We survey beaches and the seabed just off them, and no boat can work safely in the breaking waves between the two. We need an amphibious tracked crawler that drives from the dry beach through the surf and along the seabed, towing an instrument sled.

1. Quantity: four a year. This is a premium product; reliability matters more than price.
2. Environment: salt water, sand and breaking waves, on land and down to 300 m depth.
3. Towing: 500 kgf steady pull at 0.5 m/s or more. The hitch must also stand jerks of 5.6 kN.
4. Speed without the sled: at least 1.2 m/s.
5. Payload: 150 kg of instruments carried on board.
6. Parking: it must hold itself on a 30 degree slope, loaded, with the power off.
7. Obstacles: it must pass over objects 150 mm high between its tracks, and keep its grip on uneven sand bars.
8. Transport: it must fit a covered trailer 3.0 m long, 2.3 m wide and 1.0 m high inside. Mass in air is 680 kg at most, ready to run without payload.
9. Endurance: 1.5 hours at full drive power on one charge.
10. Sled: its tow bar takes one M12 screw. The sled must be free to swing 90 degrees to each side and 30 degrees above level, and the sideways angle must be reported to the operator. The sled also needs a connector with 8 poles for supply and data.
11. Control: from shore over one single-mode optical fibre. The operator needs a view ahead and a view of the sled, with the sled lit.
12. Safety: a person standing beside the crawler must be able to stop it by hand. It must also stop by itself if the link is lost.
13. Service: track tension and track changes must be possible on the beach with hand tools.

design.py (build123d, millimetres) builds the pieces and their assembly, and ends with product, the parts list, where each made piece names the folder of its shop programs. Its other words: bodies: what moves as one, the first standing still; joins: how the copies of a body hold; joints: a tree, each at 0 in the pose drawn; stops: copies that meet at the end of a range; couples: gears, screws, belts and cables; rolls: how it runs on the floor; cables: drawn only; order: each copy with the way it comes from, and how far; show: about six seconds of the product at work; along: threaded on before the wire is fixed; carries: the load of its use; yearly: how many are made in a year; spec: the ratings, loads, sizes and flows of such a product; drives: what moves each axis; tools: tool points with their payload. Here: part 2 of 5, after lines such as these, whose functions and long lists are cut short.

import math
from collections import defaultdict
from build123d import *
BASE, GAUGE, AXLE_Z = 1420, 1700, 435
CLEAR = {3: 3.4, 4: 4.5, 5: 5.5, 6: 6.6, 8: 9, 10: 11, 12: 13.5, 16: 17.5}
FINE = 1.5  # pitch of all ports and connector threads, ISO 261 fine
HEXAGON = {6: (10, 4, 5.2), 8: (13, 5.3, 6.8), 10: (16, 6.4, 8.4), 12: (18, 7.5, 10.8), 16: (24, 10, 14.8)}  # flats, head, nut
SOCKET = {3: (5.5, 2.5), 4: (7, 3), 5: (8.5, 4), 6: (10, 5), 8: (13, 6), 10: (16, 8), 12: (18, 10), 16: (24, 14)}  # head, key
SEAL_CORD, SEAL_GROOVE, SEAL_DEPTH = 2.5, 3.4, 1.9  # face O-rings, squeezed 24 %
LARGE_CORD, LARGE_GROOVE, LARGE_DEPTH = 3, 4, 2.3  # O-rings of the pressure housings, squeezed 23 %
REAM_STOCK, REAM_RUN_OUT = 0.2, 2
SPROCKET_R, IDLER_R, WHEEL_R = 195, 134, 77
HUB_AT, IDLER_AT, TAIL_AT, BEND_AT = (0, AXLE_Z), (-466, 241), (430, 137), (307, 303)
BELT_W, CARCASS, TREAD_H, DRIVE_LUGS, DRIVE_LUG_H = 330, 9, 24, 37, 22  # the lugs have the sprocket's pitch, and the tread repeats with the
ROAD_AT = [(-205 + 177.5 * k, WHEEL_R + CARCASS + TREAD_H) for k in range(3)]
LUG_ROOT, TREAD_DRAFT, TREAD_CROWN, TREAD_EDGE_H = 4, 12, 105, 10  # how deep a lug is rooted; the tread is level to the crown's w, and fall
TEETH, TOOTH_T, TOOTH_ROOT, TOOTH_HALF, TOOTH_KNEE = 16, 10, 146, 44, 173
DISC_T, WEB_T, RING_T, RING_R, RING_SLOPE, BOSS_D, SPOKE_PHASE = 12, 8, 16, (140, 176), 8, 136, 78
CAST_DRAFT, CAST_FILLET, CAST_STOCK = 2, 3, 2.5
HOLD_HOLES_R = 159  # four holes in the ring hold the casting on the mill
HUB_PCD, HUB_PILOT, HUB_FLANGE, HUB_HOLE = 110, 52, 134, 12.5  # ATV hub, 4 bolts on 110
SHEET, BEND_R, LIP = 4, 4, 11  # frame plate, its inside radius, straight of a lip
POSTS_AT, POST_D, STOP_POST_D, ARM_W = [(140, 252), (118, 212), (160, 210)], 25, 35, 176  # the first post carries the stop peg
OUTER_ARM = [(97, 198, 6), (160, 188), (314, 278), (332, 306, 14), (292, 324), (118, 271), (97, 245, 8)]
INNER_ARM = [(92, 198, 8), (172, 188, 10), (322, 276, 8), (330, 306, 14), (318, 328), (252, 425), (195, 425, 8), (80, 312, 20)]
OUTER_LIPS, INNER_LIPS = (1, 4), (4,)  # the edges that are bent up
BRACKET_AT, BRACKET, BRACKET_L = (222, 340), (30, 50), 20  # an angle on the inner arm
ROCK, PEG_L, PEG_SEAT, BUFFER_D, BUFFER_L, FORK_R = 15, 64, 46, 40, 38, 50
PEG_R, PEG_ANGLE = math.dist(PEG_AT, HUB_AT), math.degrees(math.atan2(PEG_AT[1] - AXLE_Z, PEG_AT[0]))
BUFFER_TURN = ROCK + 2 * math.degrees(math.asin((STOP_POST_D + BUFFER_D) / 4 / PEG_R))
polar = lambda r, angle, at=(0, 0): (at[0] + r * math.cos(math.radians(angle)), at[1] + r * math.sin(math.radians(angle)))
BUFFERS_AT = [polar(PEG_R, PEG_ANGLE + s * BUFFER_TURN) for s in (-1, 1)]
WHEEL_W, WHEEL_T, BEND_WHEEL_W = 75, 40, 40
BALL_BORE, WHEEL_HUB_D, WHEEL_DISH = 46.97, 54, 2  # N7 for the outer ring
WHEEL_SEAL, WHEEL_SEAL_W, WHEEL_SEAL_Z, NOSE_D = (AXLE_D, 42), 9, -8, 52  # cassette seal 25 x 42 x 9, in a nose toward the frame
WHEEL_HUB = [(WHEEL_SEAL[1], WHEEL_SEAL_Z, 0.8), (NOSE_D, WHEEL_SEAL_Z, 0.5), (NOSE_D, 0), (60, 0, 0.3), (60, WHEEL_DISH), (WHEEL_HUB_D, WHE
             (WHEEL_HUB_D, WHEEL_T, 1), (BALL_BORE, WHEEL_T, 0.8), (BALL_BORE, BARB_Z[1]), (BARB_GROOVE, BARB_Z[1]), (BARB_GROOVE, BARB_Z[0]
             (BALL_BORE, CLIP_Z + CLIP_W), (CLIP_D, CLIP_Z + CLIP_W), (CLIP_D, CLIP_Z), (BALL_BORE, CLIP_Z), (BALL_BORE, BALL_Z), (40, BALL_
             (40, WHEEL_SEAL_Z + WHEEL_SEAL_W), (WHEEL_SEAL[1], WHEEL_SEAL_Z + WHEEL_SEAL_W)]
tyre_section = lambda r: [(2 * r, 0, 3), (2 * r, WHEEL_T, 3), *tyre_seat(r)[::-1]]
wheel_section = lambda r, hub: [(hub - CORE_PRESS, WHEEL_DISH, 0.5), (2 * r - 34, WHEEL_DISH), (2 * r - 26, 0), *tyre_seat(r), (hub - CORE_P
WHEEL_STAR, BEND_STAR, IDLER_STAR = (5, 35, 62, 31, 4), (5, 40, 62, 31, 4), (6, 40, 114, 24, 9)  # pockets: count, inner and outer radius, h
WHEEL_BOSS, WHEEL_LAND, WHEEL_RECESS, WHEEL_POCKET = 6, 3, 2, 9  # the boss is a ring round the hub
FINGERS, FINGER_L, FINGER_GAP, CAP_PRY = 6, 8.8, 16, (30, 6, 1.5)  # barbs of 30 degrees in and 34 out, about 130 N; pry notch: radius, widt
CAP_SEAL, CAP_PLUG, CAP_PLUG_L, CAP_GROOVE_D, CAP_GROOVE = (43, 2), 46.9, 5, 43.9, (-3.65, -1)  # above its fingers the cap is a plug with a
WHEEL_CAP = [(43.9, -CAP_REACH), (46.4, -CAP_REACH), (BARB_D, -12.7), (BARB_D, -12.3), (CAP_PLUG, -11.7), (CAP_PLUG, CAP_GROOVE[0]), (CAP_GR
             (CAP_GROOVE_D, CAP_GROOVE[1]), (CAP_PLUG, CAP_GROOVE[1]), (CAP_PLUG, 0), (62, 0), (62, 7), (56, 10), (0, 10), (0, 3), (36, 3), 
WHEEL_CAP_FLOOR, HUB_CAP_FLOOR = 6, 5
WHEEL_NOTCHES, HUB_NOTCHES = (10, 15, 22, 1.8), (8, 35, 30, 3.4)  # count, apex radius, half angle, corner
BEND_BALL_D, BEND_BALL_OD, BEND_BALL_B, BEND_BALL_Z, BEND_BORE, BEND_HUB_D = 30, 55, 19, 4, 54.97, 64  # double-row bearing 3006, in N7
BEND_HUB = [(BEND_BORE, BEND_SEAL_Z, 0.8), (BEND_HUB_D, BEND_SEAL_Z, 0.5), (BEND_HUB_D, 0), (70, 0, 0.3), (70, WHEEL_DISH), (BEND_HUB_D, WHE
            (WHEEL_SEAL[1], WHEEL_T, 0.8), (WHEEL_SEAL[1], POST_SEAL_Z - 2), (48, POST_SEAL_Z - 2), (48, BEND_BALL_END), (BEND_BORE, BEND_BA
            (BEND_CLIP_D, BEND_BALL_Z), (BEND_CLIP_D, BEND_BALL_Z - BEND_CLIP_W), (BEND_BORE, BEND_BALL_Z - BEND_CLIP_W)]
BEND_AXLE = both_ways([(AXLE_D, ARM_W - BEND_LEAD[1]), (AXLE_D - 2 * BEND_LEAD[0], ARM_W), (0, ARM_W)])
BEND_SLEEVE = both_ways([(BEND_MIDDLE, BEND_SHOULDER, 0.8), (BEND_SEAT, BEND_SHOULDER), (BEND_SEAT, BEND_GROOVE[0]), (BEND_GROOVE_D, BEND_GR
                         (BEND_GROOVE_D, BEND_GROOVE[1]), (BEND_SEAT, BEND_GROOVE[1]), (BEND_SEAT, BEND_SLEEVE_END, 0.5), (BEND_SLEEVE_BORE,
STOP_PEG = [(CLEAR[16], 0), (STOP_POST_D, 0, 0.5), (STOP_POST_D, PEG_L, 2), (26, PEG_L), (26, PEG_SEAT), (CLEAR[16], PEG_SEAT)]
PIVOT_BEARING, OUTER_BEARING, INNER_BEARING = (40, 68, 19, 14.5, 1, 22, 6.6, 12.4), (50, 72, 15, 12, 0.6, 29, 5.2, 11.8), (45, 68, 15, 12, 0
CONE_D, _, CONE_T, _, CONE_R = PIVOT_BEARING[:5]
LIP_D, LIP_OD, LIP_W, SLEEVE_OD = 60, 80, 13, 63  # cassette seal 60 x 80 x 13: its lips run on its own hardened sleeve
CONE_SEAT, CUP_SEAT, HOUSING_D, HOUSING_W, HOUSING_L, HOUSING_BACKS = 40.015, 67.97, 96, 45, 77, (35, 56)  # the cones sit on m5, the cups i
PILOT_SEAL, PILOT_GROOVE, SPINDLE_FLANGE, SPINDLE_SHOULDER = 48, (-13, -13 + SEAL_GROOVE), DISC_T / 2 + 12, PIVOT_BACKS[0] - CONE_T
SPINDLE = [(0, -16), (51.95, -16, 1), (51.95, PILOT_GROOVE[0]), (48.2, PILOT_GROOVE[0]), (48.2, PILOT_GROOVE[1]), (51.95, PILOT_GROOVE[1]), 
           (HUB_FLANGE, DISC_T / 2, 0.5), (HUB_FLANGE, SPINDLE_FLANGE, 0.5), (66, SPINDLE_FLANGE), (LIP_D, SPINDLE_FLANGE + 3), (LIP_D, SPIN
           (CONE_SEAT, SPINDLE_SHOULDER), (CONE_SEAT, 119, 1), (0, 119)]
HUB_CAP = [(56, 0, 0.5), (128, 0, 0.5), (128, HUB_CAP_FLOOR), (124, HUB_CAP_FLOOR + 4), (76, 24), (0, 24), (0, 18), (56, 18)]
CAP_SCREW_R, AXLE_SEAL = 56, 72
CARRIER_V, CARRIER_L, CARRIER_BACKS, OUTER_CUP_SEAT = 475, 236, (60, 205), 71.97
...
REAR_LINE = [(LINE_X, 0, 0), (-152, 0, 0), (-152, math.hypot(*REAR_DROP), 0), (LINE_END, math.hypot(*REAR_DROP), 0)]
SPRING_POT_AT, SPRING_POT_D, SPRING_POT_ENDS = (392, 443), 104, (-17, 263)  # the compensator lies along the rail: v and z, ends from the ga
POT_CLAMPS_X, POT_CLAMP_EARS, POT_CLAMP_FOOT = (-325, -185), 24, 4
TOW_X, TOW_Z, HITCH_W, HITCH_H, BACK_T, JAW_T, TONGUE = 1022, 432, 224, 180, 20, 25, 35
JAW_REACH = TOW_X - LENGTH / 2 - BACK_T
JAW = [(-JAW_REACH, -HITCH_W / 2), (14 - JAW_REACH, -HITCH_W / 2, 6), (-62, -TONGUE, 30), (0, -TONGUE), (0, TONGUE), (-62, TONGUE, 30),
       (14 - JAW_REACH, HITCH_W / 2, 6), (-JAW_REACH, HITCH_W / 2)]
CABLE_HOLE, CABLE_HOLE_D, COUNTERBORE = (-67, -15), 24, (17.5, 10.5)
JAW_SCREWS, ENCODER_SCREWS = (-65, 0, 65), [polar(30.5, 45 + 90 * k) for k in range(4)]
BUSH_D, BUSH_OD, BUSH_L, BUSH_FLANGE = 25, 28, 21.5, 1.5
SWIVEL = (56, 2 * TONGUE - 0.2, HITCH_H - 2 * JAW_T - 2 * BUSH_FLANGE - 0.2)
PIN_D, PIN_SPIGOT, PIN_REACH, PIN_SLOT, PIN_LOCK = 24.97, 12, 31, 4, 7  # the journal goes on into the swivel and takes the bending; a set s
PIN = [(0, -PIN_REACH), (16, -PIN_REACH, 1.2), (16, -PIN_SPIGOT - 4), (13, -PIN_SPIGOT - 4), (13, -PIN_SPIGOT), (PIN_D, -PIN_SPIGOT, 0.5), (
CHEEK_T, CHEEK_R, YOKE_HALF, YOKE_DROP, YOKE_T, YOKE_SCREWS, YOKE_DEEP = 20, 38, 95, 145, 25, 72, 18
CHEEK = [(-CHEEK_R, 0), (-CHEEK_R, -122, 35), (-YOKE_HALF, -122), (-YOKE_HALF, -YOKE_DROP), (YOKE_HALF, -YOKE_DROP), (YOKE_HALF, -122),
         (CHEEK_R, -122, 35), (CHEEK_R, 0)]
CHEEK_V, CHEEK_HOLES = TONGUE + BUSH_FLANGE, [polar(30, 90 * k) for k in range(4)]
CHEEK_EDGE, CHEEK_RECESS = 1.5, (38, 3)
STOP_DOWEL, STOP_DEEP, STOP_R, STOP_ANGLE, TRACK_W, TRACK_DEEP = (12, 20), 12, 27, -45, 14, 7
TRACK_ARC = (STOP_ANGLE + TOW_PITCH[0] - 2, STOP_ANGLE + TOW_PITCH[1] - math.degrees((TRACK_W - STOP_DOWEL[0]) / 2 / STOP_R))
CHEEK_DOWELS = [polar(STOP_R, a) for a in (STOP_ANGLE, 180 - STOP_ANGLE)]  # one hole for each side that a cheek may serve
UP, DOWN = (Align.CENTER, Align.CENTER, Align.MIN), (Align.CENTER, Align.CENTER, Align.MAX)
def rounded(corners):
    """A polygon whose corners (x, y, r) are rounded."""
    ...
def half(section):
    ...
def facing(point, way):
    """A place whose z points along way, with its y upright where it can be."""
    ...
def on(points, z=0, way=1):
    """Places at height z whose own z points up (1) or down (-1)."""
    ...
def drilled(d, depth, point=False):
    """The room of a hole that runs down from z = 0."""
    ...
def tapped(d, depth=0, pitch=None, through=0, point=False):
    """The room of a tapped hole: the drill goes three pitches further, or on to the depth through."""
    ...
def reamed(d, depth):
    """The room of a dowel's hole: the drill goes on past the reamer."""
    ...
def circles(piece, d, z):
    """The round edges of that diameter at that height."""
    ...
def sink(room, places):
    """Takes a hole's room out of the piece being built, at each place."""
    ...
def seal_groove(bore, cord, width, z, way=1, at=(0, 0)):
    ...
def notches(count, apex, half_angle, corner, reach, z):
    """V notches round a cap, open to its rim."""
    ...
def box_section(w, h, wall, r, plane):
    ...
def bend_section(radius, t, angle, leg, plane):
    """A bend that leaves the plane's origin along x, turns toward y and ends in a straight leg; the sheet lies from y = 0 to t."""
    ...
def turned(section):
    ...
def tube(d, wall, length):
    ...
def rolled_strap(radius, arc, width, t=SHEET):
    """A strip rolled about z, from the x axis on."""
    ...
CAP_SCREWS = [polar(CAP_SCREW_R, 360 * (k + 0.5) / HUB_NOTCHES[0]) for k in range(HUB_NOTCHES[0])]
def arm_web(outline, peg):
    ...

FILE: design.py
def arm(outline, lips, peg, way):
    """An arm plate from z = 0, with its stiffening lips, toward +z (1) or -z (-1)."""
    with BuildPart() as plate:
        extrude(arm_web(outline, peg), amount=SHEET)
        for k in lips:
            a, b = Vector(outline[k][:2]), Vector(outline[k + 1][:2])
            along = (b - a).normalized()
            extrude(bend_section(BEND_R, SHEET, 90, LIP, Plane(b, along.cross(Vector(0, 0, 1)), -along)), amount=(b - a).length)
        if way < 0:
            mirror(about=Plane.XY, mode=Mode.REPLACE)
    return plate.part


def make_outer_arm_left():
    return arm(OUTER_ARM, OUTER_LIPS, False, 1)


def make_outer_arm_right():
    return arm(OUTER_ARM, OUTER_LIPS, False, -1)


def make_inner_arm_left():
    return arm(INNER_ARM, INNER_LIPS, True, -1)


def make_inner_arm_right():
    return arm(INNER_ARM, INNER_LIPS, True, 1)


def make_arm_bracket():
    w, h = BRACKET
    with BuildPart() as bracket:
        with BuildSketch():
            Polygon((0, 0), (w, 0), (w, SHEET), (SHEET, SHEET), (SHEET, h), (0, h), align=None)
        extrude(amount=BRACKET_L)
    return bracket.part


def make_stop_peg():
    return turned(STOP_PEG)


def make_bend_axle():
    """One bar from arm to arm, with no step or groove; it is left bare only between the outer seals, in grease and under its sleeve."""
    with BuildPart() as axle:
        revolve(half(BEND_AXLE), Axis.Z)
        sink(tapped(12), on([(0, 0)], ARM_W) + on([(0, 0)], -ARM_W, -1))
    return axle.part


def make_bend_sleeve():
    """It carries the bearings and stiffens the bar's middle; both its ends lie inside the sealed hubs."""
    return turned(BEND_SLEEVE)


# ================================================================ wheels and sprocket
def star_pocket(inner, outer, spread, corner):
    with BuildSketch() as pocket:
        with BuildLine():
            Polyline(polar(outer, -spread), (inner, 0), polar(outer, spread))
            CenterArc((0, 0), outer, -spread, 2 * spread)
        make_face()
        fillet(pocket.vertices(), corner)
    return pocket.sketch


def wheel(radius, star, hub):
    """The core that a tyre is vulcanised on."""
    count, _, outer, *_ = star
    with BuildPart() as piece:
        revolve(half(wheel_section(radius, hub)), Axis.Z)
        with BuildSketch(Plane.XY.offset(WHEEL_T)):
            Circle(outer + WHEEL_LAND)
            Circle(hub / 2 + WHEEL_BOSS, mode=Mode.SUBTRACT)
        extrude(amount=-WHEEL_RECESS, mode=Mode.SUBTRACT)
        with BuildSketch(Plane.XY.offset(WHEEL_T)):
            with PolarLocations(0, count):
                add(star_pocket(*star[1:]))
        extrude(amount=-WHEEL_POCKET, mode=Mode.SUBTRACT)
    return piece.part


def make_road_wheel():
    return wheel(WHEEL_R, WHEEL_STAR, WHEEL_HUB_D)


def make_bend_wheel():
    return wheel(WHEEL_R, BEND_STAR, BEND_HUB_D)


def make_idler():
    return wheel(IDLER_R, IDLER_STAR, WHEEL_HUB_D)


def make_wheel_tyre():
    return turned(tyre_section(WHEEL_R))


def make_idler_tyre():
    return turned(tyre_section(IDLER_R))


def make_wheel_hub():
    return turned(WHEEL_HUB)


def make_bend_hub():
    return turned(BEND_HUB)


def make_wheel_cap():
    pry_r, pry_w, pry_deep = CAP_PRY
    with BuildPart() as cap:
        revolve(half(WHEEL_CAP), Axis.Z)
        extrude(notches(*WHEEL_NOTCHES, 32, WHEEL_CAP_FLOOR), amount=10, mode=Mode.SUBTRACT)
        with Locations((0, 0, -CAP_PLUG_L)):
            with PolarLocations(0, FINGERS // 2):
                Box(2 * pry_r, FINGER_GAP, FINGER_L, align=DOWN, mode=Mode.SUBTRACT)
        with BuildSketch():
            with PolarLocations(pry_r + pry_w / 2, 2):
                SlotCenterToCenter(pry_w, pry_w)
        extrude(amount=pry_deep, mode=Mode.SUBTRACT)
    return cap.part


def make_hub_cap():
    with BuildPart() as cap:
        revolve(half(HUB_CAP), Axis.Z)
        extrude(notches(*HUB_NOTCHES, 66, HUB_CAP_FLOOR), amount=30, mode=Mode.SUBTRACT)
        extrude(seal_groove(AXLE_SEAL, SEAL_CORD, SEAL_GROOVE, 0, -1), amount=-SEAL_DEPTH, mode=Mode.SUBTRACT)
        sink(drilled(CLEAR[5], HUB_CAP_FLOOR), on(CAP_SCREWS, HUB_CAP_FLOOR))
    return cap.part


HUB_BOLTS = [polar(HUB_PCD / 2, SPOKE_PHASE - 45 + 90 * k) for k in range(4)]


HOLD_HOLES = [polar(HOLD_HOLES_R, 180 / TEETH + 90 * k) for k in range(4)]


def sprocket_windows():
    """The window between two spokes, and the slot in a spoke."""
    with BuildSketch() as flat:
        with BuildLine():
            Polyline(polar(RING_R[0] - 2, 20), polar(57, 45), polar(RING_R[0] - 2, 70))
            CenterArc((0, 0), RING_R[0] - 2, 20, 50)
        make_face()
        fillet(flat.vertices().sort_by_distance((0, 0, 0))[0], 30)
        fillet(flat.vertices().sort_by_distance((0, 0, 0))[-2:], 8)
        add(rounded([(73, -9, 8), (RING_R[0] - 3, -14, 6), (RING_R[0] - 3, 14, 6), (73, 9, 8)]))
    return flat.sketch


def sprocket_tooth():
    """The half of a tooth above the parting; it runs on past the rim, which trims it."""
    lean = TOOTH_HALF * math.tan(math.radians(CAST_DRAFT))
    with BuildPart() as tooth:
        with BuildSketch(Plane.XZ):
            add(rounded([(TOOTH_ROOT, 0), (SPROCKET_R + 10, 0), (SPROCKET_R + 10, TOOTH_HALF), (TOOTH_KNEE, TOOTH_HALF, 6), (TOOTH_ROOT + RING_SLOPE, RING_T, 6)]))
        extrude(amount=TOOTH_T, both=True)
        with BuildSketch(Plane.YZ):
            Polygon((-TOOTH_T / 2, 0), (TOOTH_T / 2, 0), (TOOTH_T / 2 - lean, TOOTH_HALF), (lean - TOOTH_T / 2, TOOTH_HALF), align=None)
        extrude(amount=2 * SPROCKET_R, mode=Mode.INTERSECT)
        fillet(tooth.edges().filter_by(lambda e: e.center().Z > 1 and abs((e % 0.5).Y) < 0.5), 2)
    return tooth.part


def sprocket_casting(stock):
    """It parts at z = 0; the faces of the boss carry the stock."""
    web, ring, boss, rim = WEB_T / 2, RING_T / 2, DISC_T / 2, SPROCKET_R + 20
    with BuildPart() as casting:
        with BuildSketch(Plane.XZ):
            add(rounded([(0, 0), (rim, 0), (rim, web), (RING_R[1], web, 8), (RING_R[1] - RING_SLOPE, ring, 8), (RING_R[0] + RING_SLOPE, ring, 8), (RING_R[0], web, CAST_FILLET),
                         (BOSS_D / 2 + boss - web, web, CAST_FILLET), (BOSS_D / 2 - stock, boss + stock), (0, boss + stock)]))
        revolve(axis=Axis.Z)
        with PolarLocations(0, TEETH):
            add(sprocket_tooth())
        fillet(casting.edges(Select.NEW).filter_by(lambda e: e.center().Z > 1), CAST_FILLET)
        with BuildSketch(Plane.XZ):
            add(rounded([(0, 0), (SPROCKET_R, 0), (SPROCKET_R - TOOTH_HALF * math.tan(math.radians(CAST_DRAFT)), TOOTH_HALF, 5), (0, TOOTH_HALF)]))
        revolve(axis=Axis.Z, mode=Mode.INTERSECT)
        with BuildSketch():
            with PolarLocations(0, 4, SPOKE_PHASE):
                add(sprocket_windows())
        extrude(amount=RING_T, taper=-CAST_DRAFT, mode=Mode.SUBTRACT)
        mirror(about=Plane.XY)
    return casting.part


def make_sprocket():
    with BuildPart() as sprocket:
        add(sprocket_casting(0))
        sink(drilled(HUB_PILOT, DISC_T), on([(0, 0)], DISC_T / 2))
        chamfer(circles(sprocket, HUB_PILOT, DISC_T / 2) + circles(sprocket, HUB_PILOT, -DISC_T / 2), 0.5)
        sink(drilled(HUB_HOLE, DISC_T), on(HUB_BOLTS, DISC_T / 2))
        sink(drilled(CLEAR[6], RING_T), on(HOLD_HOLES, RING_T / 2))
    return sprocket.part


# ================================================================ axle unit
def make_spindle():
    with BuildPart() as spindle:
        revolve(half(SPINDLE), Axis.Z)
        fillet(circles(spindle, CONE_SEAT, SPINDLE_SHOULDER), CONE_R)
        sink(tapped(16), on([(0, 0)], SPINDLE[-1][1]))
        sink(drilled(HUB_HOLE, SPINDLE_FLANGE - DISC_T / 2), on(HUB_BOLTS, SPINDLE_FLANGE))
    return spindle.part


def make_hub():
    """The holes for the axle's screws go on through the outer flange, for the key."""
    with BuildPart() as hub:
        revolve(half(HUB), Axis.Z)
        fillet(circles(hub, HUB_WAIST, HUB_T) + circles(hub, HUB_WAIST, HUB_L - HUB_T), HUB_FILLET)
        sink(drilled(CLEAR[10], HUB_L), on(AXLE_SCREWS, HUB_L))
        sink(drilled(12, HUB_T), on(HUB_BOLTS, HUB_L))  # M12
    return hub.part


def spline(root, tip, width):
    """The corners of a spline's outline; the involute flanks are drawn straight"""
    flank = lambda d: width / 2 + (SPLINE_PITCH_D - d) / 2 * math.tan(math.radians(SPLINE_FLANK))
    tooth = [Vector(d / 2, s * flank(d)) for d, s in ((root, -1), (tip, -1), (tip, 1), (root, 1))]
    return [tuple(p.rotate(Axis.Z, 360 * k / SPLINE_TEETH))[:2] for k in range(SPLINE_TEETH) for p in tooth]


def make_drive_axle():
    with BuildPart() as axle:
        revolve(half(DRIVE_AXLE), Axis.Z)
        fillet(circles(axle, OUTER_SEAT, AXLE_SHOULDER), OUTER_BEARING[4])
        sink(drilled(10, AXLE_FLANGE_Z[1] - AXLE_FLANGE_Z[0]), on(AXLE_SCREWS, AXLE_FLANGE_Z[1]))  # M10
        with BuildSketch():
            Polygon(*spline(*SPLINE_SOCKET), align=None)
        extrude(amount=SOCKET_L, mode=Mode.SUBTRACT)
    return axle.part


def make_pivot_spacer():
    return turned(PIVOT_SPACER)


def make_end_plate():
    return turned(END_PLATE)


def make_carrier():
    with BuildPart() as carrier:
        revolve(half(CARRIER), Axis.Z)
        with Locations((PAD_REACH, 0, 0)):
            Box(CARRIER_FLANGE, CARRIER_FLANGE, CARRIER_L, align=(Align.MIN, Align.CENTER, Align.MIN), mode=Mode.SUBTRACT)
        sink(drilled(CLEAR[10], CARRIER_FLANGE_Z[1] - CARRIER_FLANGE_Z[0]), on(CARRIER_BOLTS, CARRIER_FLANGE_Z[1]))
    return carrier.part


def make_motor_plate():
    (w, h, t), (lead, angle) = MOTOR_PLATE, PLATE_LEAD
    with BuildPart() as plate:
        with BuildSketch():
            RectangleRounded(w, h, 8)
            Circle(MOTOR_BORE / 2, mode=Mode.SUBTRACT)
        extrude(amount=t)
        with BuildSketch(Plane.XZ):
            Polygon((PAD_REACH, t), (w / 2, t - (w / 2 - PAD_REACH) / math.tan(math.radians(angle))), (w / 2, t), align=None)
            mirror(about=Plane.YZ)
        extrude(amount=h / 2, both=True, mode=Mode.SUBTRACT)
        Cylinder(SAE_PILOT / 2, SAE_DEEP, align=UP, mode=Mode.SUBTRACT)
        revolve(half([(0, t - PLATE_SEAT_L), (PLATE_SEAT, t - PLATE_SEAT_L), (PLATE_SEAT, t - lead / math.tan(math.radians(angle))), (PLATE_SEAT + 2 * lead, t), (0, t)]),
                Axis.Z, mode=Mode.SUBTRACT)
        extrude(seal_groove(AXLE_SEAL, SEAL_CORD, SEAL_GROOVE, SAE_DEEP, -1), amount=-SEAL_DEPTH, mode=Mode.SUBTRACT)
        sink(drilled(10, t), on(CARRIER_BOLTS, t))  # M10
        sink(drilled(12, t), on(SAE_HOLES, t))  # M12
    return plate.part


def make_limiter_plate():
    with BuildPart() as plate:
        with BuildSketch():
            Circle(76)
            with Locations(*BUFFERS_AT):
                Circle(22)
            (ax, ay), (bx, by) = BUFFERS_AT
            a, b = (PEG_ANGLE + s * BUFFER_TURN for s in (-1, 1))
            Polygon(polar(76, a - 72), polar(22, a - 72, (ax, ay)), polar(22, PEG_ANGLE, (ax, ay)), polar(22, PEG_ANGLE, (bx, by)),
                    polar(22, b + 72, (bx, by)), polar(76, b + 72), align=None)
            Circle(HOUSING_D / 2 + 0.3, mode=Mode.SUBTRACT)
            with Locations(polar(PEG_R, PEG_ANGLE)):
                Circle(FORK_R, mode=Mode.SUBTRACT)  # the peg and its screw go in through the fork
        extrude(amount=LIMITER_T)
        sink(drilled(CLEAR[10], LIMITER_T), on(CARRIER_BOLTS, LIMITER_T))
        sink(drilled(12, LIMITER_T), on(BUFFERS_AT, LIMITER_T))  # M12
    return plate.part


# ================================================================ chassis: anodised aluminium, welded
UNDER, TOP, OUTSIDE, INSIDE = (0, 0, -1), (0, 0, 1), (0, 1, 0), (0, -1, 0)
CLAMP_V = (LINE_V + LINK_V) / 2
RAIL_TAPS = [(6, (x, GRATING_V - RAIL_V, -TUBE / 2), UNDER) for x in GRATING_X]  # thread, mouth, the way out; +y is outboard
RAIL_TAPS += [(6, (s * CLAMP_X, CLAMP_V - RAIL_V, TUBE / 2), TOP) for s in (-1, 1)]
RAIL_TAPS += [(6, (s * ANODE_X + e * ANODE_HOLES, TUBE / 2, 0), OUTSIDE) for s in (-1, 1) for e in (-1, 1)]
RAIL_TAPS += [(6, (s * STOP_AT[0] + x, TUBE / 2, z), OUTSIDE) for s in (-1, 1) for x, z in STOP_SCREWS]

RAIL_TAPS += [(6, (s * x + e * POT_CLAMP_EARS, -TUBE / 2, SPRING_POT_AT[1] - AXLE_Z), INSIDE) for x in POT_CLAMPS_X for s in (-1, 1) for e in (-1, 1)]
RAIL_DRAINS = [(DRAIN_D, (s * x, DRAIN_V - RAIL_V, -TUBE / 2), UNDER) for x in DRAIN_X for s in (-1, 1)]
RAIL_DRAINS += [(VENT_D, (s * VENT_X, -TUBE / 2, VENT_Z), INSIDE) for s in (-1, 1)]
END_TAPS = [(6, (POST_X + x - END_X, s * v + y, TUBE / 2), TOP) for s in (-1, 1) for v in (LAMP_V, CAMERA_V) for x, y in POST_FEET]
END_TAPS += [(6, (EYE_AT[0] - END_X, EYE_AT[1] + s * EYE_HOLES, TUBE / 2), TOP) for s in (-1, 1)]
END_TAPS += [(6, (FLOOR_END_X - END_X, y, -TUBE / 2), UNDER) for y in FLOOR_BOLTS_Y]
CROSS_HOLES = [s * UNIT_V + e * UNIT_FEET for s in (-1, 1) for e in (-1, 1)]


def make_side_rail():
    with BuildPart() as rail:
        extrude(box_section(TUBE, TUBE, TUBE_WALL, TUBE_R, Plane.YZ), amount=RAIL_L / 2, both=True)
        for wall, bore in RAIL_BORES.items():
            with BuildSketch(Plane.XZ):
                with GridLocations(BASE, 0, 2, 1):
                    Circle(bore / 2)
                    with Locations(*CARRIER_BOLTS):
                        Circle(CLEAR[10] / 2)
            extrude(amount=-wall * TUBE, mode=Mode.SUBTRACT)
        for d, mouth, way in RAIL_TAPS + RAIL_DRAINS:
            sink(drilled(d, TUBE_WALL), [facing(mouth, way)])
    return rail.part


def make_end_tube():
    with BuildPart() as end:
        extrude(box_section(TUBE, TUBE, TUBE_WALL, TUBE_R, Plane.XZ), amount=WIDTH / 2, both=True)
        sink(drilled(SLEEVE_HOLE, TUBE), [facing((TUBE / 2, y, z), (1, 0, 0)) for y, z in TIE_BOLTS])
        sink(drilled(6, TUBE_WALL), [facing(mouth, way) for _, mouth, way in END_TAPS])
        sink(drilled(END_HOLE_D, TUBE_WALL), [facing((TUBE / 2, y, z), (1, 0, 0)) for y, z in END_HOLES])
    return end.part


def make_crush_sleeve():
    return tube(SLEEVE_D, SLEEVE_WALL, TUBE)


def make_cross_tube():
    with BuildPart() as cross:
        extrude(box_section(CROSS, CROSS, CROSS_WALL, TUBE_R, Plane.XZ), amount=CROSS_L / 2, both=True)
        sink(drilled(CLEAR[8], CROSS_WALL), on([(0, y) for y in CROSS_HOLES], CROSS / 2))
        sink(drilled(HEAD_WAY, CROSS_WALL), on([(0, y) for y in CROSS_HOLES], -CROSS / 2, -1))
        sink(drilled(5, CROSS_WALL), on([(0, 0)], CROSS / 2))  # M5
    return cross.part


def make_floor_bearer():
    with BuildPart() as bearer:
        extrude(box_section(BEARER, BEARER, BEARER_WALL, TUBE_R, Plane.XZ), amount=CROSS_L / 2, both=True)
        sink(drilled(CLEAR[6], BEARER), on([(0, y) for y in FLOOR_BOLTS_Y], BEARER / 2))
        sink(drilled(VENT_D, BEARER_WALL), on([(0, y) for y in BEARER_DRAINS], -BEARER / 2, -1))
    return bearer.part


SADDLE_HOLES = [(s * BOTTLE_V + y, BOTTLE_Z + z) for s in (-1, 1) for y, z in SADDLE_SCREWS]


def make_saddle():
    with BuildPart() as saddle:
        with BuildSketch():
            add(rounded([(-SADDLE_HALF, SADDLE_Z[0], 6), (SADDLE_HALF, SADDLE_Z[0], 6), (SADDLE_HALF, SADDLE_Z[1], 6), (-SADDLE_HALF, SADDLE_Z[1], 6)]))
            with Locations((-BOTTLE_V, BOTTLE_Z), (BOTTLE_V, BOTTLE_Z)):
                Circle(PIPE_D / 2 + FLANGE_BLEND + 0.5, mode=Mode.SUBTRACT)
        extrude(amount=SADDLE_T)
        sink(drilled(CLEAR[12], SADDLE_T), on([(y, AXLE_Z + z) for y, z in TIE_BOLTS], SADDLE_T))
        sink(drilled(CLEAR[8], SADDLE_T), on(SADDLE_HOLES, SADDLE_T))
    return saddle.part


def make_lamp_post():
    h, w = POST_SIZE
    with BuildPart() as post:
        with BuildSketch(Plane.XZ):
            Polygon((0, 0), (w, 0), (w, POST_WALL), (POST_WALL, POST_WALL), (POST_WALL, h), (0, h), align=None)
        extrude(amount=POST_L / 2, both=True)
        sink(drilled(CLEAR[6], POST_WALL), on(POST_FEET, POST_WALL))
        sink(drilled(CLEAR[5], POST_WALL), [facing((0, s * POST_SCREWS, POST_EYE), (-1, 0, 0)) for s in (-1, 1)])
        with BuildSketch(Plane.YZ):
            SlotCenterPoint((0, h), (0, POST_EYE), POST_SLOT)
        extrude(amount=POST_WALL, mode=Mode.SUBTRACT)
    return post.part


def make_stop_arm():
    """z runs outward from the foot, and y up; the open end lets the water out."""
    with BuildPart() as reach:
        extrude(box_section(CROSS, CROSS, TUBE_WALL, TUBE_R, Plane.XY), amount=STOP_ARM_L)
        sink(drilled(6, TUBE_WALL), [facing((y, CROSS / 2, STOP_ARM_L - POST_SIZE[1] + x), (0, 1, 0)) for x, y in POST_FEET])  # M6
    return reach.part


def make_stop_arm_foot():
    with BuildPart() as plate:
        with BuildSketch():
            RectangleRounded(STOP_FOOT, STOP_FOOT, 6)
        extrude(amount=STOP_FOOT_T)
        sink(drilled(CLEAR[6], STOP_FOOT_T), on(STOP_SCREWS, STOP_FOOT_T))
    return plate.part


# ================================================================ battery bottles
def make_battery_pipe():
    return tube(PIPE_D, PIPE_WALL, PIPE_L)


def make_bottle_flange():
    with BuildPart() as flange:
        revolve(half(FLANGE), Axis.Z)
        chamfer(circles(flange, PIPE_D, 0), FLANGE_BLEND)
        sink(drilled(8, FLANGE_T), on(LID_BOLTS + SADDLE_SCREWS, FLANGE_T))  # M8
    return flange.part


def lid():
    with BuildPart() as cap:
        revolve(half(LID), Axis.Z)
        extrude(seal_groove(LID_SEAL, LARGE_CORD, LARGE_GROOVE, 0, -1), amount=-LARGE_DEPTH, mode=Mode.SUBTRACT)
        sink(drilled(CLEAR[8], LID_T), on(LID_BOLTS, LID_T))
        sink(drilled(8, LID_T), on(JACK_HOLES, LID_T))  # M8
    return cap.part


def make_front_lid():
    with BuildPart() as cap:
        add(lid())
        sink(tapped(24, pitch=FINE, through=LID_T + LID_SPIGOT), on([(0, 0)], LID_T))  # for the relief valve
    return cap.part


CONTACTOR_SCREWS = [(CONTACTOR_AT[0], s * CONTACTOR_EARS) for s in (-1, 1)]
FUSE_SCREWS = [(FUSE_AT[0], s * FUSE_EARS) for s in (-1, 1)]
RELAY_SCREWS = [(RELAY_AT[0], s * RELAY_EARS) for s in (-1, 1)]


def make_rear_lid():
    with BuildPart() as cap:
        add(lid())
        sink(tapped(24, pitch=FINE, through=LID_T + LID_SPIGOT), on(LID_POWER, LID_T))
        sink(tapped(12, pitch=FINE, through=LID_T + LID_SPIGOT), on(LID_SIGNAL, LID_T))
        sink(tapped(10, STACK_DEEP), on([(0, 0)], -LID_SPIGOT, -1))
        sink(tapped(5), on(CONTACTOR_SCREWS + FUSE_SCREWS, -LID_SPIGOT, -1))
        sink(tapped(3), on(RELAY_SCREWS, -LID_SPIGOT, -1))
    return cap.part


def make_ridge_angle():
    with BuildPart() as angle:
        with BuildSketch(Plane.YZ):
            Polygon((0, 0), (RIDGE, 0), (RIDGE, RIDGE_WALL), (RIDGE_WALL, RIDGE_WALL), (RIDGE_WALL, RIDGE), (0, RIDGE), align=None)
        extrude(amount=RIDGE_L / 2, both=True)
    return angle.part


def make_wedge():
    """It holds both bottles down; y = 0 is its underside, and its flanks slope at 45 degrees."""
    side = [(WEDGE_FOOT, 0, 2), (WEDGE_HALF, WEDGE_HALF - WEDGE_FOOT, 2), (WEDGE_HALF, WEDGE_H, 2)]
    with BuildPart() as wedge:
        extrude(rounded(side + [(-x, y, r) for x, y, r in side[::-1]]), amount=WEDGE_T)
        sink(drilled(CLEAR[12], WEDGE_H), [facing((0, WEDGE_H, WEDGE_T / 2), (0, 1, 0))])
    return wedge.part


def make_stud_block():
    with BuildPart() as block:
        Box(*STUD_BLOCK, align=DOWN)
        sink(drilled(12, STUD_BLOCK[2]), on([(0, 0)]))  # M12
    return block.part


def make_bank_disc():
    """Six skids centre the stack in the pipe; the leads run between them."""
    with BuildPart() as disc:
        with BuildSketch():
            Circle(DISC_R)
            with PolarLocations(SKID_R - 6, 6, 30):
                Circle(6)
            for way in LEAD_WAYS:
                for (arc, width), mode in ((LEAD_LOBE, Mode.ADD), (LEAD_SLOT, Mode.SUBTRACT)):
                    SlotArc(Edge.make_circle(LEAD_R, start_angle=way - arc / 2, end_angle=way + arc / 2), width, mode=mode)
            Circle(STACK_HOLE / 2, mode=Mode.SUBTRACT)
            with Locations((LINK_R, 0)):
                Circle(4.5, mode=Mode.SUBTRACT)  # for the link to the next bank
        extrude(amount=BANK_FLOOR)
    return disc.part


def make_bank_band():
    return rolled_strap(BAND_R, BAND_ARC, BAND_H, BAND_T)


def make_bank_spacer():
    return turned(SPACER)


def make_bank_board():
    with BuildPart() as board:
        Cylinder(BANK_BOARD_D / 2, BOARD_T, align=UP)
        Cylinder(STACK_HOLE / 2, BOARD_T, align=UP, mode=Mode.SUBTRACT)
    return board.part


# ================================================================ electronics bottle
POD_RADIALS = [(*polar(1, 90 * k), 0) for k in range(4)]


def make_electronics_tube():
    with BuildPart() as shell:
        add(tube(POD_D, POD_WALL, POD_L))
        for s in (-1, 1):
            revolve(half([(d, s * z) for d, z in [(0, POD_SEAT[0][1]), *POD_SEAT, (0, POD_L / 2)]]), Axis.Z, mode=Mode.SUBTRACT)
        sink(make_ring(POD_BAND_D, POD_D + 1, POD_BAND_L), [facing((0, 0, s * (POD_L / 2 - POD_BAND_L)), (0, 0, s)) for s in (-1, 1)])
        sink(drilled(CLEAR[5], POD_WALL + 1), [facing(Vector(way) * (POD_D / 2) + (0, 0, s * (POD_L / 2 + POD_SCREW_Z)), way) for way in POD_RADIALS for s in (-1, 1)])
    return shell.part


def electronics_cap(ports):
    with BuildPart() as cap:
        revolve(half(POD_CAP), Axis.Z)
        sink(tapped(5, POD_SCREW_DEEP), [facing(Vector(way) * (POD_STEP / 2) + (0, 0, POD_SCREW_Z), way) for way in POD_RADIALS])
        sink(tapped(12, pitch=FINE, through=POD_CAP_T + POD_SPIGOT), on(ports, POD_CAP_T))
        sink(tapped(6), on([(0, 0)], POD_CAP_T))  # for the anode
        sink(drilled(*POD_PRY_SIZE), on(POD_PRY, 0, -1))
    return cap.part


def make_electronics_front_cap():
    return electronics_cap(POD_FRONT_PORTS.values())


def make_electronics_rear_cap():
    with BuildPart() as cap:
        add(electronics_cap(POD_PORTS))
        sink(tapped(24, pitch=FINE, through=POD_CAP_T + POD_SPIGOT), on([POD_POWER], POD_CAP_T))
        sink(tapped(5), on(TRAY_SCREWS, -POD_SPIGOT, -1))
    return cap.part


def tray_deck():
    root, (neck, long), (nose, start) = TRAY_T + TRAY_BEND, TRAY_NECK, TRAY_NOSE
    side = [(root, neck / 2), (long, neck / 2, 10), (long + 20, TRAY_W / 2, 6), (start - 6, TRAY_W / 2, 6), (start + 6, nose / 2, 10), (TRAY_L, nose / 2, 3),
            (TRAY_L, TRAY_TONGUE / 2), (TRAY_L + REST_T, TRAY_TONGUE / 2, 3)]
    with BuildSketch() as flat:
        add(rounded([(x, -y, *r) for x, y, *r in side] + side[::-1]))
        with Locations(*[(MUX_AT + x, y) for x, y in MUX_HOLES]):
            Circle(CLEAR[4] / 2, mode=Mode.SUBTRACT)
    return flat.sketch


def make_tray():
    """x runs from the rear cap's inner face; the foot is bent up against it."""
    root = TRAY_T + TRAY_BEND
    with BuildPart() as tray:
        extrude(tray_deck(), amount=TRAY_T)
        extrude(bend_section(TRAY_BEND, TRAY_T, 90, TRAY_FOOT - root, Plane((root, -TRAY_NECK[0] / 2, 0), (-1, 0, 0), (0, 1, 0))), amount=TRAY_NECK[0])
        sink(drilled(CLEAR[5], TRAY_T), [facing((TRAY_T, y, z + TRAY_DROP), (1, 0, 0)) for y, z in TRAY_SCREWS])
        sink(drilled(3, TRAY_T), on([(BOARD_AT + x, y) for x, y in BOARD_HOLES], TRAY_T))  # M3
        sink(drilled(3, TRAY_T), on([(IMU_AT + x, y) for x, y in IMU_HOLES], TRAY_T))  # M3
    return tray.part


def make_tray_rest():
    """It centres the tray's far end in the tube, and has a way for each lead from the front cap."""
    with BuildPart() as rest:
        with BuildSketch():
            Circle(REST_D / 2)
            with PolarLocations(REST_REACH - REST_PAD_D / 2, REST_PADS):
                Circle(REST_PAD_D / 2)
            with Locations(*POD_FRONT_PORTS.values()):
                Circle(REST_WAY / 2, mode=Mode.SUBTRACT)
            with Locations((0, TRAY_T / 2 - TRAY_DROP)):
                Rectangle(TRAY_TONGUE, TRAY_T, mode=Mode.SUBTRACT)
                with GridLocations(TRAY_TONGUE - REST_RELIEF / 2, 0, 2, 1):
                    Circle(REST_RELIEF / 2, mode=Mode.SUBTRACT)
        extrude(amount=REST_T)
    return rest.part


def make_control_board():
    with BuildPart() as board:
        Box(*BOARD_SIZE, BOARD_T, align=UP)
        sink(drilled(3.2, BOARD_T), on(BOARD_HOLES, BOARD_T))
    return board.part


def make_cradle():
    with BuildPart() as cradle:
        with BuildSketch():
            with Locations((0, POD_Z - 38)):
                Rectangle(POD_D + 20, 56, align=(Align.CENTER, Align.MAX))
            with Locations((0, POD_Z)):
                Circle(POD_D / 2, mode=Mode.SUBTRACT)
            with Locations((-BOTTLE_V, BOTTLE_Z), (BOTTLE_V, BOTTLE_Z)):
                Circle(PIPE_D / 2, mode=Mode.SUBTRACT)
        extrude(amount=CRADLE_T)
    return cradle.part


# ================================================================ power units
def edge_screws(z, ways):
    return [facing((x, s * SQUARE / 2, z), (0, s, 0)) for x in (-UNIT_FEET, UNIT_FEET) for s in ways]


SUCTION_MOUTHS = [facing((SQUARE / 2, y, -MANIFOLD_T / 2), (1, 0, 0)) for _, y in PUMP_WAYS]
cavity_at = lambda s: facing((0, s * SQUARE / 2, -MANIFOLD_T / 2), (0, s, 0))


def make_manifold():
    """z = 0 is the face that carries the pump; its two ports run through to the relief block, and by the load-holding valves to the work ports."""
    with BuildPart() as block:
        with BuildSketch():
            RectangleRounded(SQUARE, SQUARE, 3)
        extrude(amount=-MANIFOLD_T)
        for s, port in zip((1, -1), WORK_PORTS):
            sink(tapped(24, pitch=FINE, through=CAVITY_L, point=True), [cavity_at(s)])
            sink(turned([(0, -CAVITY_MOUTH / 2), (CAVITY_MOUTH, 0), (0, 0)]), [cavity_at(s)])
            sink(tapped(16, pitch=FINE, through=MANIFOLD_T / 2), on([(0, port)], -MANIFOLD_T, -1))
        sink(drilled(PILOT_D, PILOT_BORE_L + REAM_RUN_OUT), [cavity_at(1)])  # reamed
        sink(drilled(PUMP_WAY_D, MANIFOLD_T), on(PUMP_WAYS))
        sink(tapped(16, pitch=FINE, through=MANIFOLD_T / 2, point=True), on(SUCTION_AT))
        sink(tapped(12, pitch=FINE, through=SQUARE / 2 - SUCTION_X, point=True), SUCTION_MOUTHS)
        sink(drilled(SUCTION_WAY_D, SQUARE / 2), SUCTION_MOUTHS)
        for at in PUMP_WAYS:
            for z, way in ((0, 1), (-MANIFOLD_T, -1)):
                extrude(seal_groove(PUMP_SEAL, SEAL_CORD, SEAL_GROOVE, z, way, at), amount=-SEAL_DEPTH, mode=Mode.SUBTRACT)
        with BuildSketch():
            Circle(STAND_SEAT[0] / 2)
            Circle(STAND_SEAT[1] / 2, mode=Mode.SUBTRACT)
        extrude(amount=-STAND_SEAT[2], mode=Mode.SUBTRACT)
        sink(reamed(PUMP_DOWEL[0], PUMP_DOWEL[1] / 2), on(PUMP_DOWELS))
        for d, ports in ((16, TANK_PORTS), (12, BLEED_PORTS)):
            sink(tapped(d, pitch=FINE, through=MANIFOLD_T), on(ports, -MANIFOLD_T, -1))
        extrude(seal_groove(CAN_SEAL, LARGE_CORD, LARGE_GROOVE, 0), amount=-LARGE_DEPTH, mode=Mode.SUBTRACT)
        sink(tapped(10), on(TIE_RODS))
        sink(tapped(8), on(PUMP_SCREWS) + edge_screws(-MANIFOLD_T / 2, [-1]))
        sink(tapped(6), on(STAND_SCREWS) + on(RELIEF_SCREWS, -MANIFOLD_T, -1))
    return block.part


def can_plate():
    """z = 0 is the outer face; the can seats in the other."""
    with BuildPart() as plate:
        with BuildSketch():
            RectangleRounded(SQUARE, SQUARE, 3)
        extrude(amount=-PLATE_T)
        sink(drilled(CAN_D + CAN_PLAY, CAN_SEAT), on([(0, 0)], -PLATE_T, -1))
        extrude(seal_groove(CAN_SEAL, LARGE_CORD, LARGE_GROOVE, CAN_SEAT - PLATE_T, -1), amount=-LARGE_DEPTH, mode=Mode.SUBTRACT)
        sink(drilled(CLEAR[10], PLATE_T), on(TIE_RODS))
    return plate.part


def make_can_front_plate():
    with BuildPart() as plate:
        add(can_plate())
        sink(drilled(OPENING, PLATE_T), on([(0, 0)]))
    return plate.part


def make_can_rear_plate():
    """Tapped on two edges: turned over, it serves the other side."""
    with BuildPart() as plate:
        add(can_plate())
        sink(drilled(24, PLATE_T), on(UNIT_POWER))  # M24 x 1.5
        sink(drilled(12, PLATE_T), on([UNIT_SIGNAL, *UNIT_PLUGS]))  # M12 x 1.5
        sink(tapped(4, DRIVER_DEEP), on(DRIVER_SCREWS, CAN_SEAT - PLATE_T, -1))
        sink(tapped(8, FOOT_DEEP), edge_screws(-PLATE_T / 2, [-1, 1]))
    return plate.part


def make_oil_can():
    return turned(CAN)


STAND_WINDOWS = [(*polar(1, 90 * k), 0) for k in range(4)]


def make_motor_stand():
    with BuildPart() as stand:
        revolve(half(STAND), Axis.Z)
        sink(drilled(CLEAR[6], 10), on(STAND_SCREWS, 10))
        sink(drilled(CLEAR[6], 12), on(MOTOR_SCREWS, STAND_L))
        sink(drilled(OIL_WAY_D, 10), [facing(Vector(way) * 70 + (0, 0, STAND_WINDOW), way) for way in STAND_WINDOWS])  # oil ways
    return stand.part


def line(corners):
    """A bent hydraulic tube."""
    with BuildPart() as pipe:
        with BuildLine() as path:
            FilletPolyline(*corners, radius=LINE_R)
        with BuildSketch(Plane(corners[0], z_dir=Vector(corners[1]) - Vector(corners[0]))):
            Circle(LINE_D / 2)
            Circle(LINE_D / 2 - LINE_WALL, mode=Mode.SUBTRACT)
        sweep(path=path.wire())
    return pipe.part


def make_front_line_left():
    return line(front_line(-1))


def make_front_line_right():
    return line(front_line(1))


def make_rear_line():
    return line(REAR_LINE)


def make_feed_line():
    return tube(LINE_D, LINE_WALL, FEED_L)


def make_link_line():
    return tube(LINE_D, LINE_WALL, 2 * LINK_END)


# ================================================================ tow hitch
JAW_Z = (HITCH_H - JAW_T) / 2
BACK_SCREWS = [(y, s * JAW_Z) for y in JAW_SCREWS for s in (-1, 1)]


def make_hitch_back():
    with BuildPart() as back:
        with BuildSketch():
            RectangleRounded(HITCH_W, HITCH_H, 3)
        extrude(amount=BACK_T)
        sink(drilled(CLEAR[12], BACK_T), on([(y, z + AXLE_Z - TOW_Z) for y, z in TIE_BOLTS], BACK_T))
        sink(drilled(CLEAR[10], BACK_T), on(BACK_SCREWS, BACK_T))
        sink(drilled(*COUNTERBORE), on(BACK_SCREWS, 0, -1))
    return back.part


def make_hitch_jaw():
    with BuildPart() as jaw:
        with BuildSketch():
            add(rounded(JAW))
            Circle(TONGUE)
            Circle(BUSH_OD / 2, mode=Mode.SUBTRACT)
        extrude(amount=JAW_T)
        chamfer(circles(jaw, BUSH_OD, 0), 0.5)
        sink(tapped(10), [facing((-JAW_REACH, y, JAW_T / 2), (-1, 0, 0)) for y in JAW_SCREWS])
        sink(tapped(4), on(ENCODER_SCREWS, JAW_T))
        sink(drilled(CABLE_HOLE_D, JAW_T), on([CABLE_HOLE], JAW_T))
    return jaw.part


SWIVEL_PINS = [((0, s * SWIVEL[1] / 2, 0), (0, s, 0)) for s in (-1, 1)] + [((0, 0, s * SWIVEL[2] / 2), (0, 0, s)) for s in (-1, 1)]


PIN_LOCKS = [Vector(at) - Vector(way) * PIN_LOCK - (SWIVEL[0] / 2, 0, 0) for at, way in SWIVEL_PINS]


def stop_track():
    """An arc for the yoke's dowel, and the way in for it from the rear."""
    entry = Vector(polar(STOP_R, STOP_ANGLE))
    with BuildSketch() as flat:
        SlotArc(Edge.make_circle(STOP_R, start_angle=TRACK_ARC[0], end_angle=TRACK_ARC[1]), TRACK_W)
        SlotCenterPoint(entry + (TRACK_W, 0), entry, TRACK_W)
    return flat.sketch


def swivel_side():
    with BuildSketch(Plane.XZ) as flat:
        RectangleRounded(SWIVEL[0], SWIVEL[2], 3)
    return flat.sketch


def make_swivel():
    with BuildPart() as block:
        extrude(swivel_side(), amount=SWIVEL[1] / 2, both=True)
        sink(tapped(16, PIN_REACH + 3, through=SWIVEL[1] / 2), [facing(*pin) for pin in SWIVEL_PINS[:2]])
        sink(tapped(16, PIN_REACH + 3), [facing(*pin) for pin in SWIVEL_PINS[2:]])
        sink(turned([(0, -PIN_SPIGOT), (BUSH_D, -PIN_SPIGOT), (BUSH_D, -0.5), (BUSH_D + 1, 0), (0, 0)]), [facing(*pin) for pin in SWIVEL_PINS])
        sink(drilled(6, SWIVEL[0] / 2), [facing(at, (-1, 0, 0)) for at in PIN_LOCKS])  # M6
        for s in (-1, 1):
            extrude(Plane.XZ.offset(s * SWIVEL[1] / 2) * stop_track(), amount=TRACK_DEEP, dir=(0, s, 0), mode=Mode.SUBTRACT)
    return block.part


def make_trunnion_pin():
    with BuildPart() as pin:
        revolve(half(PIN), Axis.Z)
        with Locations((0, 0, BUSH_L)):
            Box(BUSH_D + 2, PIN_SLOT, PIN_SLOT, align=DOWN, mode=Mode.SUBTRACT)  # for the driver, and for the encoder's blade
    return pin.part


def make_yoke_cheek():
    with BuildPart() as cheek:
        with BuildSketch():
            add(rounded(CHEEK))
            Circle(CHEEK_R)
        extrude(amount=CHEEK_T)
        chamfer(cheek.edges().group_by(Axis.Z)[-1], CHEEK_EDGE)
        sink(drilled(BUSH_OD, CHEEK_T), on([(0, 0)], CHEEK_T))
        chamfer(circles(cheek, BUSH_OD, 0), 0.5)
        sink(drilled(*CHEEK_RECESS), on([(0, 0)], CHEEK_T))
        sink(reamed(STOP_DOWEL[0], STOP_DEEP), on(CHEEK_DOWELS, 0, -1))
        sink(drilled(4, CHEEK_T), on(CHEEK_HOLES, CHEEK_T))
        sink(tapped(8, YOKE_DEEP), [facing((s * YOKE_SCREWS, -YOKE_DROP, CHEEK_T / 2), (0, -1, 0)) for s in (-1, 1)])
    return cheek.part


YOKE_HOLES = [(a * YOKE_SCREWS, b * (CHEEK_V + CHEEK_T / 2)) for a in (-1, 1) for b in (-1, 1)]


def make_yoke_base():
    with BuildPart() as base:
        with BuildSketch():
            RectangleRounded(2 * YOKE_HALF, 2 * (CHEEK_V + CHEEK_T), 2)
        extrude(amount=YOKE_T)
        sink(drilled(CLEAR[8], YOKE_T), on(YOKE_HOLES, YOKE_T))
        sink(drilled(12, YOKE_T), on([(0, 0)], YOKE_T))  # M12, for the tow bar
    return base.part


# ================================================================ bought: fasteners, bearings and seals
def hexagon(flats, z):
    with BuildSketch(Plane.XY.offset(z)) as flat:
        RegularPolygon(flats / 2, 6, major_radius=False)
    return flat.sketch


def shank(d, length):
    return half([(0, -length), (d, -length, min(0.6, 0.12 * d)), (d, 0), (0, 0)])


def hex_head(flats, z, height):
    with BuildPart() as head:
        extrude(hexagon(flats, z), amount=height)
        revolve(half([(0, z), (1.16 * flats, z), (1.16 * flats, z + height - 0.06 * flats), (flats, z + height), (0, z + height)]), Axis.Z, mode=Mode.INTERSECT)
    return head.part


def make_socket_screw(d, length):
    head, key = SOCKET[d]
    with BuildPart() as screw:
        revolve(half([(0, 0), (head, 0), (head, d, d / 10), (0, d)]), Axis.Z)
        revolve(shank(d, length), Axis.Z)
        extrude(hexagon(key, d), amount=-0.55 * d, mode=Mode.SUBTRACT)
    return screw.part


def make_button_screw(d, length):
    with BuildPart() as screw:
        revolve(half([(0, 0), (1.9 * d, 0), (1.9 * d, 0.08 * d), (1.5 * d, 0.35 * d), (0.76 * d, 0.55 * d), (0, 0.55 * d)]), Axis.Z)
        revolve(shank(d, length), Axis.Z)
        extrude(hexagon(0.6 * d, 0.55 * d), amount=-0.4 * d, mode=Mode.SUBTRACT)
    return screw.part

def make_hex_bolt(d, length):
    with BuildPart() as bolt:
        add(hex_head(HEXAGON[d][0], 0, HEXAGON[d][1]))
        revolve(shank(d, length), Axis.Z)
    return bolt.part


def make_wheel_bolt():
    with BuildPart() as bolt:
        add(hex_head(16, 0, 11.5))
        revolve(half([(0, 0), (26.6, 0), (26.6, 1.8), (16, 4.1), (0, 4.1)]), Axis.Z)
        revolve(shank(12, 25), Axis.Z)
    return bolt.part


def make_nut(d, locking=False):
    flats, _, height = HEXAGON[d]
    with BuildPart() as nut:
        add(hex_head(flats, 0, height))
        if locking:
            revolve(half([(0, height), (0.94 * flats, height), (0.8 * flats, height + 0.3 * d), (0, height + 0.3 * d)]), Axis.Z)
        Cylinder(d / 2, 2 * height, align=UP, mode=Mode.SUBTRACT)
    return nut.part


def make_rod(d, length):
    return turned([(0, -length), (d, -length, 0.6), (d, 0, 0.6), (0, 0)])


def make_dowel(d, length):
    return turned([(0, 0), (d, 0, d / 10), (d, length, d / 10), (0, length)])


def make_set_screw(d, length, key):
    with BuildPart() as screw:
        revolve(shank(d, length), Axis.Z)
        extrude(hexagon(key, 0), amount=-0.4 * length, mode=Mode.SUBTRACT)
    return screw.part


def make_ring(bore, outside, height):
    return turned([(bore, 0), (outside, 0), (outside, height), (bore, height)])


def make_o_ring(bore, cord):
    with BuildPart() as ring:
        Torus((bore + cord) / 2, cord / 2)
    return ring.part


def make_standoff():
    with BuildPart() as standoff:
        extrude(hexagon(5.5, 0), amount=STANDOFF)
        revolve(shank(3, 6), Axis.Z)
        sink(drilled(3, 7), on([(0, 0)], STANDOFF))
    return standoff.part


def make_bore_circlip(groove, t, back, lug):
    """DIN 472, in its groove; back and lug are its widths opposite the gap and at it."""
    eye = groove / 2 - lug + 3.6
    with BuildPart() as ring:
        with BuildSketch():
            Circle(groove / 2 + 5)
            with Locations((0, -0.2 * back)):
                Circle(groove / 2 - 0.8 * back, mode=Mode.SUBTRACT)
            with PolarLocations(eye, 2, 253, 34, endpoint=True):
                Circle(3.6)
                Circle(1.25, mode=Mode.SUBTRACT)
            Circle(groove / 2, mode=Mode.INTERSECT)
            Rectangle(7.3, groove, align=(Align.CENTER, Align.MAX), mode=Mode.SUBTRACT)
        extrude(amount=t)
    return ring.part


def make_shaft_circlip(groove, t, back, lug):
    """DIN 471, in its groove."""
    with BuildPart() as ring:
        with BuildSketch():
            with Locations((0, 0.2 * back)):
                Circle(groove / 2 + 0.8 * back)
            Rectangle(13, groove, align=(Align.CENTER, Align.MAX))
            Circle(groove / 2 + lug, mode=Mode.INTERSECT)
            Circle(groove / 2, mode=Mode.SUBTRACT)
            Rectangle(4.2, groove, align=(Align.CENTER, Align.MAX), mode=Mode.SUBTRACT)
            with Locations(*[(s * 4.3, -(groove + lug) / 2 + 0.3) for s in (-1, 1)]):
                Circle(1, mode=Mode.SUBTRACT)
        extrude(amount=t)
    return ring.part


def make_ball_outer(bore, outside, width):
    land, shield = outside - 7, bore + 9
    return turned([(shield, 0.6), (land, 0.6), (land, 0), (outside, 0, 0.5), (outside, width, 0.5), (land, width), (land, width - 0.6), (shield, width - 0.6),
                   (shield, width - 4), (land - 2, width - 4), (land - 2, 4), (shield, 4)])


def make_ball_inner(bore, outside, width):
    land, collar = bore + 8.9, outside - 9.08
    return turned([(bore, 0, 0.5), (land, 0), (land, 4.04), (collar, 4.04), (collar, width - 4.04), (land, width - 4.04), (land, width), (bore, width, 0.5)])


def rollers(bore, outside, width, cup, corner, count, d, lean):
    """The apex of a taper bearing's cones, how far the rollers' middles lie from it, and their half angle."""
    reach = (bore + outside) / 4 / math.sin(math.radians(lean))
    return 0.47 * width - reach * math.cos(math.radians(lean)), reach, math.atan(d / 2 / reach)


def make_taper_cup(bearing):
    (_, outside, _, cup, *_, lean), (apex, _, taper) = bearing, rollers(*bearing)
    raceway = lambda z: 0.08 + 2 * (z - apex) * math.tan(math.radians(lean) + taper)
    return turned([(raceway(0), 0), (outside, 0, 0.6), (outside, cup), (raceway(cup), cup)])


def make_taper_cone(bearing):
    (bore, _, width, _, corner, count, d, lean), (apex, reach, taper) = bearing, rollers(*bearing)
    raceway = lambda z: 0.1 + 2 * (z - apex) * math.tan(math.radians(lean) - taper)
    low, high, roller, rib = 0.13 * width, 0.81 * width, 0.67 * width, 0.7 * d
    with BuildPart() as cone:
        revolve(half([(bore, 0), (raceway(low) + 1.6, 0), (raceway(low) + 1.6, low), (raceway(low), low), (raceway(high), high),
                      (raceway(high) + rib, high), (raceway(high) + rib, width), (bore, width, corner)]), Axis.Z)
        with Locations(*[Rot(0, 0, 360 * k / count) * Pos(0, 0, apex) * Rot(0, lean, 0) * Pos(0, 0, reach) for k in range(count)]):
            Cone((reach - roller / 2) * math.tan(taper), (reach + roller / 2) * math.tan(taper), roller)
    return cone.part


def make_wheel_seal(bore, outside):
    """A small cassette's case, with two lips on the sleeve and one on its flange; z = 0 is toward the sea."""
    lips = [p for z in (8, 5) for p in ((bore + 5, z), (bore + 2, z - 1), (bore + 5, z - 2))]
    return turned([(outside - 2.4, 0), (outside, 0, 0.4), (outside, WHEEL_SEAL_W, 0.6), (bore + 5, WHEEL_SEAL_W), *lips, (outside - 8, 3), (outside - 6, 1),
                   (outside - 6, 3), (outside - 2.4, 3)])


def make_wheel_seal_sleeve(bore, outside):
    return turned([(bore - 0.1, 0, 0.3), (outside - 3, 0), (outside - 3, 1), (bore + 2, 1), (bore + 2, WHEEL_SEAL_W), (bore - 0.1, WHEEL_SEAL_W, 0.3)])


def make_shaft_seal():
    """The cassette's case, with three lips on the sleeve and one on its flange; z = 0 is toward the sea."""
    lips = [p for z in (12, 8.5, 5) for p in ((SLEEVE_OD + 4, z), (SLEEVE_OD, z - 1), (SLEEVE_OD + 4, z - 2))]
    return turned([(77.6, 0), (LIP_OD, 0, 0.5), (LIP_OD, LIP_W, 0.8), (75, LIP_W), (75, 9), (70, 9), (70, 12), *lips, (70, 3), (73, 1.2), (73, 3), (77.6, 3)])


def make_seal_sleeve():
    """Its rubber-lined bore grips the shaft."""
    return turned([(LIP_D - 0.1, 0, 0.3), (77, 0), (77, 1.2), (SLEEVE_OD, 1.2), (SLEEVE_OD, LIP_W), (LIP_D - 0.1, LIP_W, 0.3)])


def make_bush():
    return turned([(BUSH_D, BUSH_FLANGE - BUSH_L), (BUSH_OD, BUSH_FLANGE - BUSH_L, 0.8), (BUSH_OD, 0), (35, 0), (35, BUSH_FLANGE), (BUSH_D, BUSH_FLANGE, 0.4)])


def make_buffer():
    return turned([(12.2, 0), (BUFFER_D, 0, 2), (BUFFER_D, BUFFER_L, 2), (12.2, BUFFER_L)])


# ================================================================ bought: track belt
def belt_path(out):
    """The belt's inner face, or a line out from it: from the sprocket forward round the wheels. A negative radius bends it back."""
    wheels = [(Vector(at), r + out) for at, r in ((HUB_AT, SPROCKET_R), (IDLER_AT, IDLER_R), (ROAD_AT[0], WHEEL_R), (ROAD_AT[-1], WHEEL_R),
                                                  (TAIL_AT, WHEEL_R), (BEND_AT, -WHEEL_R - TREAD_H - CARCASS))]
    runs = []
    for (a, ra), (b, rb) in zip(wheels, wheels[1:] + wheels[:1]):
        normal = (b - a).normalized().rotate(Axis.Z, -math.degrees(math.acos((ra - rb) / (b - a).length)))
        runs.append((a + normal * ra, b + normal * rb))
    return [e for (a, b), (c, _) in zip(runs, runs[1:] + runs[:1]) for e in (Edge.make_line(a, b), Edge.make_tangent_arc(b, b - a, c))]


def along_belt(count, start=0):
    """Even places on the inner face: x along the belt, y into the loop."""
    edges = belt_path(0)
    total = sum(e.length for e in edges)
    for k in range(count):
        s = (start + k * total / count) % total
        for edge in edges:
            if s <= edge.length:
                yield Plane(edge @ (s / edge.length), edge % (s / edge.length), (0, 0, 1)).location
                break
            s -= edge.length


def lug(stations, root, tip):
    """A tapered lug through (w, height) stations, rooted in the inner face of the carcass."""
    rims = [Wire.make_polygon([(-root / 2, -LUG_ROOT, w), (root / 2, -LUG_ROOT, w), (tip / 2, h, w), (-tip / 2, h, w)]) for w, h in stations]
    return Solid.make_loft(rims, ruled=True)


def tread_block(w, length, width, slant, skew):
    """A slanted block with drafted flanks, cut to the crown of the tread."""
    root, edge = LUG_ROOT - CARCASS, BELT_W / 2 - 1
    crown = [(root, edge), (-CARCASS - TREAD_EDGE_H, edge), (-CARCASS - TREAD_H - 1, TREAD_CROWN)]
    with BuildPart() as block:
        with BuildSketch(Plane((0, root, w), (0, 0, 1), (0, -1, 0))):
            Trapezoid(length, width, 90 - skew, 90 + skew, rotation=-slant)
        extrude(amount=LUG_ROOT + TREAD_H + 2, taper=TREAD_DRAFT)
        with BuildSketch(Plane.YZ):
            Polygon(*crown, *[(y, -z) for y, z in crown[::-1]], align=None)
        extrude(amount=length, both=True, mode=Mode.INTERSECT)
    return block.part
